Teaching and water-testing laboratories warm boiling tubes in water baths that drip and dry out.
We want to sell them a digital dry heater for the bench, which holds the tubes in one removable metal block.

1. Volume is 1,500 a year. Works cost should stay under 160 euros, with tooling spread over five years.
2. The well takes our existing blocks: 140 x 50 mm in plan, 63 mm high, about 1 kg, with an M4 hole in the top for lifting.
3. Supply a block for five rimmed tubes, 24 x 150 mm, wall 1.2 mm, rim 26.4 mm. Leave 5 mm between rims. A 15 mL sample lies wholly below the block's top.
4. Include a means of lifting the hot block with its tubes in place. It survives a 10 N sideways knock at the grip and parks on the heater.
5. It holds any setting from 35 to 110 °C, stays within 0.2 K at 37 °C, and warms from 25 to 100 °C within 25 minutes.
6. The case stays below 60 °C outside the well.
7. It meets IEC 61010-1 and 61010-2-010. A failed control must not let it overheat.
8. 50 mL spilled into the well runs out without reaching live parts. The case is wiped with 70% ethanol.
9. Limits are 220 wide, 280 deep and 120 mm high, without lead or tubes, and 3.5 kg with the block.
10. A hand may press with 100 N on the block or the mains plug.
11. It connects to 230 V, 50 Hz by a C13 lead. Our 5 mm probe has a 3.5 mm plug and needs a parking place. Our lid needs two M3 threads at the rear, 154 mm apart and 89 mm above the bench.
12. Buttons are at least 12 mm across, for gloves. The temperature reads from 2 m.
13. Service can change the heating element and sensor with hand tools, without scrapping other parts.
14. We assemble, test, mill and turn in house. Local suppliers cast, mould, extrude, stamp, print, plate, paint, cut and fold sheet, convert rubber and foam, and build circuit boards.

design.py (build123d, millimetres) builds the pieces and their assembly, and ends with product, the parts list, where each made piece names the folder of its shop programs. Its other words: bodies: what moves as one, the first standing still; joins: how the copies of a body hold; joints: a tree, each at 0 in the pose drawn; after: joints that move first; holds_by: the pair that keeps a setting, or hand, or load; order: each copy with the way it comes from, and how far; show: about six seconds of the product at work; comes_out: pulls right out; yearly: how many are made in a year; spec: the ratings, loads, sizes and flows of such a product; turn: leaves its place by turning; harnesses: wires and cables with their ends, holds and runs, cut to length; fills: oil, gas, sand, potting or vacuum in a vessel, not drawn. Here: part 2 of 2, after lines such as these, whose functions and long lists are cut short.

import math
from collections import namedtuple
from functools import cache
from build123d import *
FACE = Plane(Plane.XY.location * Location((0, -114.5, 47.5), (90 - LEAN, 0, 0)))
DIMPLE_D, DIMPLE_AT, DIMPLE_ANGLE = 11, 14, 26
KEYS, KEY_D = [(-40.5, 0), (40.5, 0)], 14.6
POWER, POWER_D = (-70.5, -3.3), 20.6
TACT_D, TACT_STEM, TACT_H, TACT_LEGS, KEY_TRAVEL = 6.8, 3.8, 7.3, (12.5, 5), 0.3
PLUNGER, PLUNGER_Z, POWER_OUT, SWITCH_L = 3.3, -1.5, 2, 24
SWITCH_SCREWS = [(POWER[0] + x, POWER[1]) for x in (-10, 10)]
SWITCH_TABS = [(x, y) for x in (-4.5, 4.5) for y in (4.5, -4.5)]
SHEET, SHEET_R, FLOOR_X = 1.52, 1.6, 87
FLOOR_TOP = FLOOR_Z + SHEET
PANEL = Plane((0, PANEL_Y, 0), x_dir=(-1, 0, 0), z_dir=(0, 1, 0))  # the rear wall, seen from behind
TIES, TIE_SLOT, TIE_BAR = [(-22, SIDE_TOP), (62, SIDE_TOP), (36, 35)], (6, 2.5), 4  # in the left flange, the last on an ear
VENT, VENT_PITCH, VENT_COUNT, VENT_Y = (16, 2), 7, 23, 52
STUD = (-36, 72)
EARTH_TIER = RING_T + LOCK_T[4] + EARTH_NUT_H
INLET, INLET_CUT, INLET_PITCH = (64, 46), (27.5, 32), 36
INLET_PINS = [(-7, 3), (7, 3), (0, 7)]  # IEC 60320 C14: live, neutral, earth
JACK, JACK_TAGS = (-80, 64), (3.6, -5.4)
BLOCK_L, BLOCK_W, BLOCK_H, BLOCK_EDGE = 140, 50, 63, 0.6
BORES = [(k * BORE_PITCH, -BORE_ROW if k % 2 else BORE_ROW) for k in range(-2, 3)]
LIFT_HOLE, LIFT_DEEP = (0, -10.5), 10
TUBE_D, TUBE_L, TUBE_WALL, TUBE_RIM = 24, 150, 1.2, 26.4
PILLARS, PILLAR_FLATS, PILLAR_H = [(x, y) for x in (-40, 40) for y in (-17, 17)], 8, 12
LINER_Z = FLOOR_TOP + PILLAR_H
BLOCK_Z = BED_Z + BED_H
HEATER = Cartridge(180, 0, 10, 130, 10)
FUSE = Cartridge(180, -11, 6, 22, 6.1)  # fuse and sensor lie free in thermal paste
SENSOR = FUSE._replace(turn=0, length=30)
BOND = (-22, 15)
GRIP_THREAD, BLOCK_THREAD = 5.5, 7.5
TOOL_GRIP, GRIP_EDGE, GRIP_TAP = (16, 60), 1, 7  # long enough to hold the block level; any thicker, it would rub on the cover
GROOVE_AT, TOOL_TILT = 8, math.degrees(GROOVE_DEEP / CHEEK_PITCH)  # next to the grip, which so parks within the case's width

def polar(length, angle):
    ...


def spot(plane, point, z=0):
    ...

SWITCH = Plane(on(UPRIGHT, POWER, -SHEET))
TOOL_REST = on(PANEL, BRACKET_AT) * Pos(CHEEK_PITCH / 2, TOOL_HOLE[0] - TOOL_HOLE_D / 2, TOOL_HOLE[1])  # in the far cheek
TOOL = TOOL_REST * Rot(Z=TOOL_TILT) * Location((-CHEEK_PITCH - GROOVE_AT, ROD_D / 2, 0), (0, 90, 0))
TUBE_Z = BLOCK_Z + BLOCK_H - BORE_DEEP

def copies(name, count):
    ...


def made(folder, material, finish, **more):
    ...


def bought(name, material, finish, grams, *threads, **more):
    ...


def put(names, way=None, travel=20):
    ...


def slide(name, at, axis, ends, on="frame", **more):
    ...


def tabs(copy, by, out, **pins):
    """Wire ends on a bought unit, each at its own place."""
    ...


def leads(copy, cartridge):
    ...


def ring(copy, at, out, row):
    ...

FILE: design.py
def plug(board, ref):
    return {"board": f"{board} board-1", "ref": ref}


def tie(bar, y, z):
    """A cable tie round a bar of the vents, counted from the middle."""
    return {"tie": "Chassis-1", "at": [math.copysign(abs(bar) - 0.5, bar) * VENT_PITCH, y, FLOOR_TOP + z], "along": [0, 1, 0]}


def side_tie(k, off):
    """A cable tie round a bar of the left flange."""
    return {"tie": "Chassis-1", "at": [SHEET + off - FLOOR_X, TIES[k][0], TIES[k][1] - TIE_BAR / 2], "along": [0, 1, 0]}


def act(name, joint, grip, at, by, curve, source="worked", hold="Chassis-1"):
    return {"act": name, "joint": joint, "from": curve[0][0], "to": curve[-1][0], "grip": grip, "at": list(at), "hold": hold, "by": by, "curve": curve, "source": source}


X, Y, Z, OUT = Vector(1, 0, 0), Vector(0, 1, 0), Vector(0, 0, 1), FACE.z_dir
GREY, BLUE, STAINLESS = "#c9cdcb plastic", "#2470dc plastic", "stainless steel 304"
SWITCH_NAME = "latching push switch, two-pole, 250 V 4 A, 4.8 mm tabs"
ENCODER_NAME = "rotary encoder 12 mm, 24 detents, 6 mm D-shaft, 15 high"
TACT_NAME = "tactile switch 12 x 12 x 7.3, through-hole, square head, 2.6 N"
DISPLAY_NAME = "LED display, four seven-segment digits 14.2 mm, yellow, 0.1 W"
HEATER_NAME = "cartridge heater 10 x 130, 230 V 150 W, potted end, PTFE leads"
FOOT_NAME = "rubber foot 17 x 6, bonded to a steel base washer, screw hole M3, 5 kg"
LOCK3 = bought("spring lock washer M3, DIN 127 B, 3.1 x 6.2 x 0.8", "zinc steel", "zinc steel", 0.11)
LOCK4 = bought("spring lock washer M4, DIN 127 B, 4.1 x 7.6 x 0.9", "zinc steel", "zinc steel", 0.19)
USUAL = "usual for such a bought part"
TUBES = copies("Test tube", 5)
LIVE, NEUTRAL, EARTH = [spot(PANEL, (INLET[0] + x, INLET[1] + y), -30) for x, y in INLET_PINS]
POLES = dict(zip(("L1", "L2", "N1", "N2"), [spot(SWITCH, p, -SWITCH_L - 5) for p in SWITCH_TABS]))
JACK_TIP, JACK_SLEEVE = [spot(PANEL, (JACK[0], JACK[1] + y), -SHEET - 13) for y in JACK_TAGS]
DIMPLE = tuple(polar(DIMPLE_AT, DIMPLE_ANGLE))[:2]
HANDLE = list((TOOL * Pos(Z=GRIP_THREAD - TOOL_GRIP[1] / 2)).position)
LAID, TOOL_OUT = "Pillar screw-4", 136

# Wiring: mains sleeved and off the floor along the left side, signals along the right
HARNESSES = [
    {"name": "Mains", "after": LAID,  # the switch is plugged before the front unit is set down
     "ends": {"inlet": tabs("Mains inlet-1", "spade 4.8", -Y, L=LIVE, N=NEUTRAL), "switch": tabs("Mains switch-1", "spade 4.8", -OUT, **POLES), "board": plug("Power", "J1")},
     "holds": {"front": side_tie(0, 2.7), "rear": side_tie(1, 2.7)},
     "runs": [["inlet", 110, [-66, 46, 48], [-60, 52, 62], [-80, 78, 40], "rear"], ["board", 115, [-20, 50, 52], [-55, 70, 24], [-76, 76, 21], "rear"],
              {"via": ["rear", 85, "front", 64, [-78, -42, 34], "switch"], "cover": "sleeve"}],
     "wires": [["L_IN", "inlet.L", "switch.L1", "AWG20 brown", 0.7], ["N_IN", "inlet.N", "switch.N1", "AWG20 blue", 0.7],
               ["L", "switch.L2", "board.2", "AWG20 brown", 0.7], ["N", "switch.N2", "board.1", "AWG20 blue", 0.7]]},
    {"name": "Earth", "after": LAID,
     "ends": {"inlet": tabs("Mains inlet-1", "spade 4.8", -Y, E=EARTH), "stud": ring("Earth stud-1", [*STUD, FLOOR_TOP], -X, Z)},
     "runs": [["inlet", 85, [-52, 47, 48], [-62, 62, 16], "stud"]],
     "wires": [["PE", "inlet.E", "stud.1", "AWG18 green-yellow"]]},
    {"name": "Bed earth", "after": "Bed earth screw-1",  # its ring goes on together with that screw, under the washer
     "ends": {"bed": ring("Bed earth screw-1", [*BOND, LINER_Z], Y, -Z), "stud": ring("Earth stud-1", [*STUD, FLOOR_TOP + EARTH_TIER], X, Z) | {"after": "Earth nut-1"}},
     "runs": [["bed", 65, [-16, 50, 16], "stud"]],
     "wires": [["PE", "bed.1", "stud.1", "AWG18 green-yellow silicone"]]},
    {"name": "Heater", "after": LAID,
     "ends": {"heater": leads("Heater plug-1", HEATER), "fuse": leads("Thermal fuse-1", FUSE), "board": plug("Power", "J2")},
     "holds": {"ear": side_tie(2, 1.9)},
     "runs": [["heater", 47, [-84, 4, 31], "ear"], ["fuse", 32, "ear"], {"via": ["ear", 105, [-70, 47, 31], [-22, 44, 30], "board"], "cover": "white sleeve"}],
     "wires": [["L", "fuse.1", "board.1", "AWG22 white PTFE", 0.7], ["FUSED", "fuse.2", "board.3", "AWG22 white PTFE", 0.7],
               ["HEATER", "heater.1", "board.5", "AWG22 white PTFE", 0.7], ["N", "heater.2", "board.7", "AWG22 white PTFE", 0.7]]},
    {"name": "Signals", "after": "Bracket screw-2",
     "ends": {"supply": plug("Power", "J4"), "jack": tabs("Probe jack-1", "solder", -Y, T=JACK_TIP, S=JACK_SLEEVE), "sensor": leads("Sensor-1", SENSOR),
              "J1": plug("Control", "J1"), "J2": plug("Control", "J2"), "J3": plug("Control", "J3")},
     "holds": {"rear": tie(11, VENT_Y - 4, 2.1), "front": tie(11, -VENT_Y, 2.3)},
     "runs": [["supply", 42, "rear", 102, [79, 0, 12], "front", 85, "J1"], ["jack", 80, [82, 70, 35], "rear"], ["sensor", 55, [81, -28, 24], "front"], ["front", 80, "J2"], ["front", 70, "J3"]],
     "wires": [*[[net, f"supply.{k}", f"J1.{k}", f"AWG26 {colour}", 0.1] for k, (net, colour) in enumerate((("+5V", "red"), ("GND", "black"), ("HEAT", "yellow"), ("GND", "black")), 1)],
               ["PT1", "sensor.1", "J2.1", "AWG26 red PTFE", 0.001], ["GND", "sensor.2", "J2.2", "AWG26 white PTFE", 0.001],
               ["PT2", "jack.T", "J3.1", "AWG26 violet", 0.001], ["GND", "jack.S", "J3.2", "AWG26 grey", 0.001]]},
]

product = {
    "name": "Digital single-block dry heater",
    "yearly": 1500,
    "pieces": {
        "Chassis": made("chassis", STAINLESS, STAINLESS),
        "Front bracket": made("front_bracket", STAINLESS, STAINLESS),
        "Cover": made("cover", "PC V0", GREY),
        "Fascia": made("fascia", "PC-ABS V0", GREY),
        "Band": made("band", "ABS", BLUE),
        "Window": made("window", "PC", "#101010 clear"),
        "Dial": made("dial", "ABS", GREY),
        "Key": made("key", "ABS", BLUE),
        "Power button": made("power_button", "ABS V0", BLUE),
        "Control board": made("control_board", "FR4", "black"),
        "Power board": made("power_board", "FR4", "green"),
        "Bed": made("bed", "aluminium 6061-T6", "aluminium"),
        "Liner": made("liner", STAINLESS, STAINLESS),
        "Gasket": made("gasket", "silicone", "#b0402a rubber"),
        "Keeper": made("keeper", "mica sheet", "#b8b09a plastic"),
        "Side insulation": made("side_insulation", "foam", "grey foam"),  # closed-cell silicone sponge for 200 C, which takes up no liquid
        "End insulation": made("end_insulation", "foam", "grey foam"),  # the same sponge
        "Tool bracket": made("tool_bracket", STAINLESS, STAINLESS),
        "Block": made("block", "aluminium 6061-T6", "aluminium"),
        "Tool rod": made("tool_rod", "stainless steel 303", STAINLESS),
        "Tool grip": made("tool_grip", "aluminium 6061-T6", "aluminium"),
        "Test tube": bought("rimmed test tube 24 x 150", "borosilicate glass 3.3", "clear", 29, prop=True),
        "Display": bought(DISPLAY_NAME, "PBT", "black plastic", 3),
        "Display LED digits": bought(DISPLAY_NAME, "epoxy", "#f5d800 plastic", 5),
        "Heating LED": bought("LED 5 mm red, on a spacer", "epoxy", "#e03010 plastic", 0.4),
        "Alarm LED": bought("LED 5 mm red, smoked lens, on a spacer", "epoxy", "#201010 plastic", 0.4),
        "Encoder": bought(ENCODER_NAME, "zinc steel", "zinc steel", 3),
        "Encoder shaft": bought(ENCODER_NAME, "aluminium", "aluminium", 1),
        "Key switch": bought(TACT_NAME, "PA6", "black plastic", 0.85),
        "Key switch button": bought(TACT_NAME, "acetal (POM)", "grey plastic", 0.12),
        "Mains switch": bought(SWITCH_NAME, "PA6-GF30 V0", "black plastic", 12, threads=[
            {"male": False, "d": 3, "pitch": 0.5, "from": [x - POWER[0], 0, 0], "to": [x - POWER[0], 0, -2]} for x, _ in SWITCH_SCREWS]),
        "Mains switch plunger": bought(SWITCH_NAME, "acetal (POM)", "white plastic", 0.4),
        "Heater": bought(HEATER_NAME, STAINLESS, STAINLESS, 43),
        "Heater plug": bought(HEATER_NAME, "silicone", "#b0402a rubber", 0.3),
        "Thermal fuse": bought("thermal fuse 192 C, 250 V 10 A, insulated and potted in a 6 x 22 sheath", "brass", "nickel", 3),  # it holds 167 C without end
        "Sensor": bought("Pt1000 temperature sensor, 6 x 30 sheath, 250 C", STAINLESS, STAINLESS, 4),
        "Pillar": bought("hexagon insulating standoff M3 x 12, male-female, 8 across flats, PPS with brass threads", "PPS-GF40", "#5a4630 plastic", 1.8, (True, 3, 0.5, PILLAR_H, PILLAR_H + 6), (False, 3, 0.5, 0, 6)),
        "Board support": bought("nylon push-in board support 12.7, reverse locking", "PA6", "#d8d8d0 plastic", 0.4, flexible=True),  # only its barbs spring
        "Mains inlet": bought("IEC appliance inlet C14, with two fuses F 2 A 250 V, screwed, 4.8 mm tabs", "PA6-GF30 V0", "black plastic", 22),
        "Inlet screw": bought("countersunk screw ISO 7046 M3x10", STAINLESS, STAINLESS, 0.6, (True, 3, 0.5, -1.7, -10)),
        "Probe jack": bought("audio jack socket 3.5 mm, mono, panel", "brass", "nickel", 1.2, (True, 6, 0.5, 0, 4.5)),
        "Jack nut": bought("knurled nut M6 x 0.5 of the jack socket", "brass", "nickel", 0.4, (False, 6, 0.5, 0, 2)),
        "Lid bush": bought("blind rivet nut M3, flat head, sheet 0.5-2, steel", "zinc steel", "zinc steel", 0.9, (False, 3, 0.5, -2.7, -6.4), set=True),
        "Rivet": bought("blind rivet 3.2 x 6, dome, stainless, grip 1.5 to 3.5", STAINLESS, STAINLESS, 0.5, set=True),
        "Foot": bought(FOOT_NAME, "rubber", "#1f55c0 rubber", 1.3),
        "Foot washer": bought(FOOT_NAME, "zinc steel", "zinc steel", 0.4),
        "Dial clip": bought("knob clip, split spring ring 8.8 x 2.5 x 0.5", "spring steel", "blackened steel", 0.3),
        "Switch lock washer": LOCK3,
        "Pillar lock washer": LOCK3,
        "Bracket lock washer": LOCK3,
        "Foot lock washer": LOCK3,
        "Bed lock washer": LOCK4,
        "Earth lock washer": LOCK4,
        "Board screw": {"bought": "TAPPING 2.9x9.5"},
        "Fascia screw": {"bought": "TAPPING 2.9x9.5"},
        "Switch screw": {"bought": "ISO7045 M3x6"},
        "Pillar screw": {"bought": "ISO7045 M3x6"},
        "Foot screw": {"bought": "ISO7045 M3x8"},
        "Bed earth screw": {"bought": "ISO7045 M4x8"},
        "Keeper screw": {"bought": "ISO7045 M3x10"},
        "Keeper washer": {"bought": "ISO7089 M3"},
        "Bracket screw": {"bought": "ISO7045 M3x8"},
        "Bracket washer": {"bought": "ISO7089 M3"},
        "Inlet nut": {"bought": "ISO10511 M3"},
        "Earth stud": {"bought": "STUD M4x15"},  # stud and clinch nuts are of the hardened stainless grade that 304 sheet needs
        "Earth nut": {"bought": "ISO4032 M4"},
        "Clinch nut": {"bought": "CLINCH M3"},
        "Bracket nut": {"bought": "CLINCH M3"},
    },
    "bodies": {
        "frame": ["Chassis-1"],
        "power": ["Power button-1", "Mains switch plunger-1"],
        "F key": ["Key-1", "Key switch button-1"],
        "S key": ["Key-2", "Key switch button-2"],
        "dial": ["Dial-1", "Dial clip-1", "Encoder shaft-1"],
        "block": ["Block-1"],
        "tool": ["Tool rod-1", "Tool grip-1"],
        **{f"tube {k}": [name] for k, name in enumerate(TUBES, 1)},
    },
    "joins": [
        *[[name, "Chassis-1", "press"] for name in [*copies("Clinch nut", 4), "Earth stud-1"]],
        *[[name, "Front bracket-1", "press"] for name in copies("Bracket nut", 2)],
        *[[name, "Chassis-1", "stake"] for name in copies("Lid bush", 2)],
        *[[name, other, "snap"] for name in copies("Board support", 4) for other in ("Chassis-1", "Power board-1")],
        *[[name, "Fascia-1", "glue"] for name in ("Band-1", "Window-1")],
        *[[f"{pad} insulation-{k}", f"Liner-{k}", "glue"] for pad in ("Side", "End") for k in (1, 2)],  # silicone adhesive
        *[[name, "Control board-1", "solder"] for name in ("Display-1", "Heating LED-1", "Alarm LED-1", "Encoder-1", *copies("Key switch", 2))],
        *[[f"Key-{k}", f"Key switch button-{k}", "press"] for k in (1, 2)],
        *[[f"Foot-{k}", f"Foot washer-{k}", "glue"] for k in range(1, 5)],  # vulcanised on, as sold
        ["Dial-1", "Encoder shaft-1", "press"],
        ["Dial clip-1", "Dial-1", "clamp"],
        ["Tool grip-1", "Tool rod-1", "glue"],  # thread locker
        ["Power button-1", "Mains switch plunger-1", "press"],
    ],
    "joints": [
        slide("power", spot(FACE, POWER), -OUT, [-POWER_OUT, 1], holds_by=["Mains switch-1", "Mains switch plunger-1"]),
        slide("F key", spot(FACE, KEYS[0]), -OUT, [0, KEY_TRAVEL]),
        slide("S key", spot(FACE, KEYS[1]), -OUT, [0, KEY_TRAVEL]),
        {"name": "dial", "type": "hinge", "on": "frame", "moves": "dial", "at": spot(FACE, (0, 0)), "axis": list(-OUT), "holds_by": ["Encoder-1", "Encoder shaft-1"]},
        slide("block", [0, 0, BLOCK_Z], Z, [0, 75], loose=True),
        {"name": "tool", "type": "turn-slide", "on": "frame", "moves": "tool", "at": list(TOOL_REST.position), "axis": list(X), "about": list(-Y),
         "range": {"turn": [0, TOOL_TILT], "slide": [0, TOOL_OUT]}, "after": {"tool.turn": TOOL_TILT}, "comes_out": True},
        *[slide(f"tube {k}", [*p, TUBE_Z], Z, [0, 60], on="block", loose=True) for k, p in enumerate(BORES, 1)],
    ],
    "order": [
        put("Chassis-1"), put(copies("Clinch nut", 4), Z, 90), put("Earth stud-1", -Z), put(copies("Lid bush", 2), Y),
        put("Tool bracket-1", Y), put(copies("Rivet", 2), Y), put(copies("Board support", 4), Y, 30),
        put("Mains inlet-1", Y, 45), put(copies("Inlet screw", 2), Y), put(copies("Inlet nut", 2), -Y, 40),
        put("Probe jack-1", -Y), put("Jack nut-1", Y), put("Power board-1", -Y),
        {"group": "hot unit", "steps": [
            put("Bed-1"), put("Gasket-1", -X), put("Gasket-2", X), {"put": ["Liner-1"], "path": [[-3, 0, 0], [0, 0, -80]]}, {"put": ["Liner-2"], "path": [[3, 0, 0], [0, 0, -80]]},
            put(copies("Pillar", 4), -Z), put("Bed lock washer-1", -Z), put("Bed earth screw-1", -Z),
            put(["Heater-1", "Heater plug-1"], -X, 140), put("Thermal fuse-1", -X, 30), put("Sensor-1", X, 40),
            *[{"put": [f"Keeper-{k}"], "path": [[0, 0, 15], [x, 0, 0]]} for k, x in ((1, -20), (2, 20))],
            *[put([f"Keeper {name}-{k}", f"Keeper {name}-{k + 1}"], way) for k, way in ((1, -X), (3, X)) for name in ("washer", "screw")],
            put("Side insulation-1", -Y), put("Side insulation-2", Y), put("End insulation-1", -X), put("End insulation-2", X)]},
        put("@hot unit", Z, 110), put(copies("Pillar lock washer", 4), -Z), put(copies("Pillar screw", 4), -Z),
        *[put(f"Earth {name}-{k}", Z) for k in (1, 2) for name in ("lock washer", "nut")],
        {"group": "controls", "steps": [
            put("Control board-1"), put(["Display-1", "Display LED digits-1"], OUT), put(["Heating LED-1", "Alarm LED-1"], OUT),
            put(["Encoder-1", "Encoder shaft-1"], OUT), *[put([f"Key switch-{k}", f"Key switch button-{k}"], OUT) for k in (1, 2)], put(copies("Key", 2), OUT)]},
        {"group": "front", "steps": [
            put("Fascia-1"), put("Band-1", OUT), put("Window-1", -OUT, 30), put("@controls", -OUT, 35), put(copies("Board screw", 4), -OUT),
            {"group": "knob", "steps": [put("Dial-1"), put("Dial clip-1", -OUT)]}, put("@knob", OUT)]},
        {"group": "front unit", "steps": [
            put("Front bracket-1"), put(copies("Bracket nut", 2), Z, 90), put(["Mains switch-1", "Mains switch plunger-1"], -OUT),
            put(copies("Switch lock washer", 2), OUT), put(copies("Switch screw", 2), OUT), put("Power button-1", OUT), put("@front", OUT, 40), put(copies("Fascia screw", 4), -OUT)]},
        put("@front unit", Z, 100), *[put(copies(f"Bracket {name}", 2), -Z) for name in ("washer", "lock washer", "screw")],
        put("Cover-1", Y, 235), *[put([f"Foot-{k}", f"Foot washer-{k}"], -Z) for k in range(1, 5)], put(copies("Foot lock washer", 4), -Z), put(copies("Foot screw", 4), -Z),
        {"group": "lifting tool", "steps": [put("Tool rod-1"), put("Tool grip-1", X)]},
        put("@lifting tool", X, TOOL_OUT) | {"turn": {"at": list(TOOL_REST.position), "axis": list(-Y), "angle": TOOL_TILT}}, put("Block-1", Z, 75), put(TUBES, Z, 60),
    ],
    "fills": [{"in": name, "of": "water", "litres": 0.015} for name in TUBES],
    "harnesses": HARNESSES,
    "spec": {
        "size": [200, 250, None], "grams": 3080, "volts": 230, "watts": 150, "hot": {"Heater-1": 200, "Bed-1": 145, "Block-1": 130},
        "range_c": [15, 130],  # as it can be set; it only heats, from 5 above the room
        "wetted": TUBES, "meets": ["water", "ethanol"], "mates": [["Block-1", "M4"]],
        "loads": [{"on": "Mains inlet-1", "newtons": 100, "way": list(-Y)}, {"on": "Block-1", "newtons": 100, "way": list(-Z)}],  # a hand on the plug, and on the block
        "acts": [
            {"act": "plug in the mains lead", "mate": "IEC C13 connector", "from": 0, "to": 16, "grip": "Mains inlet-1", "at": list(spot(PANEL, INLET, 4.5)), "hold": "Cover-1",
             "by": ["sprung contacts of the connector"], "curve": [[0, 0], [2, 2], [5, 25], [15, 20], [16, 40]], "source": USUAL},
            act("draw the lifting tool", "tool.slide", "Tool grip-1", HANDLE, [["Tool rod-1", "Tool bracket-1"]], [[0, 0.24], [TOOL_OUT, 0.24]]),  # once its grip is lifted
            {"act": "screw the lifting tool into the block", "mate": "lifting tool, M4", "from": 0, "to": 3600, "grip": "Tool grip-1", "at": HANDLE, "hold": "Block-1",
             "by": ["thread friction, then the rod's shoulder"], "curve": [[0, 2], [3560, 5], [3600, 300]], "source": "turns worked, torque guessed"},
            act("lift", "block", "Block-1", (*LIFT_HOLE, BLOCK_Z + BLOCK_H), ["its weight, on the lifting tool"], [[0, 8.7], [75, 8.7]]),  # the hand holds the tool's grip, and bears its 0.8 N too
            act("switch on", "power", "Power button-1", spot(FACE, POWER, 2.2), ["spring and latch of the bought switch"], [[-POWER_OUT, 2], [0, 4.5], [0.5, 6], [0.7, 4.5], [1, 6]], USUAL),
            act("key press", "S key", "Key-2", spot(FACE, KEYS[1], 2.2), ["snap dome of the bought switch"], [[0, 0], [0.18, 2.6], [0.27, 1.4], [KEY_TRAVEL, 3]], "peak and travel as the switch is sold"),
            act("knob detent", "dial", "Dial-1", spot(FACE, DIMPLE, 2.2), ["detent spring of the bought encoder"], [[0, 0], [4, 15], [7.5, 3], [11, -9], [15, 0]], USUAL),
            act("tube from hole", "tube 4", "Test tube-4", (*BORES[3], TUBE_Z + TUBE_L - 20), [["Test tube-4", "Block-1"]], [[0, 0.46], [60, 0.46]], hold="Block-1"),
        ],
    },
    "show": [
        {"move": {"power": -POWER_OUT}, "seconds": 0.3}, {"move": {"power": 1}, "seconds": 0.4}, {"move": {"power": 0}, "seconds": 0.2}, {"light": True, "seconds": 0.5},
        {"move": {"S key": KEY_TRAVEL}, "seconds": 0.2}, {"move": {"S key": 0}, "seconds": 0.2}, {"move": {"dial": 720}, "seconds": 1.8},
        {"move": {"S key": KEY_TRAVEL}, "seconds": 0.2}, {"move": {"S key": 0}, "seconds": 0.2},
        {"move": {"tube 4": 60}, "seconds": 1}, {"move": {"tube 4": 0}, "seconds": 1},
    ],
}
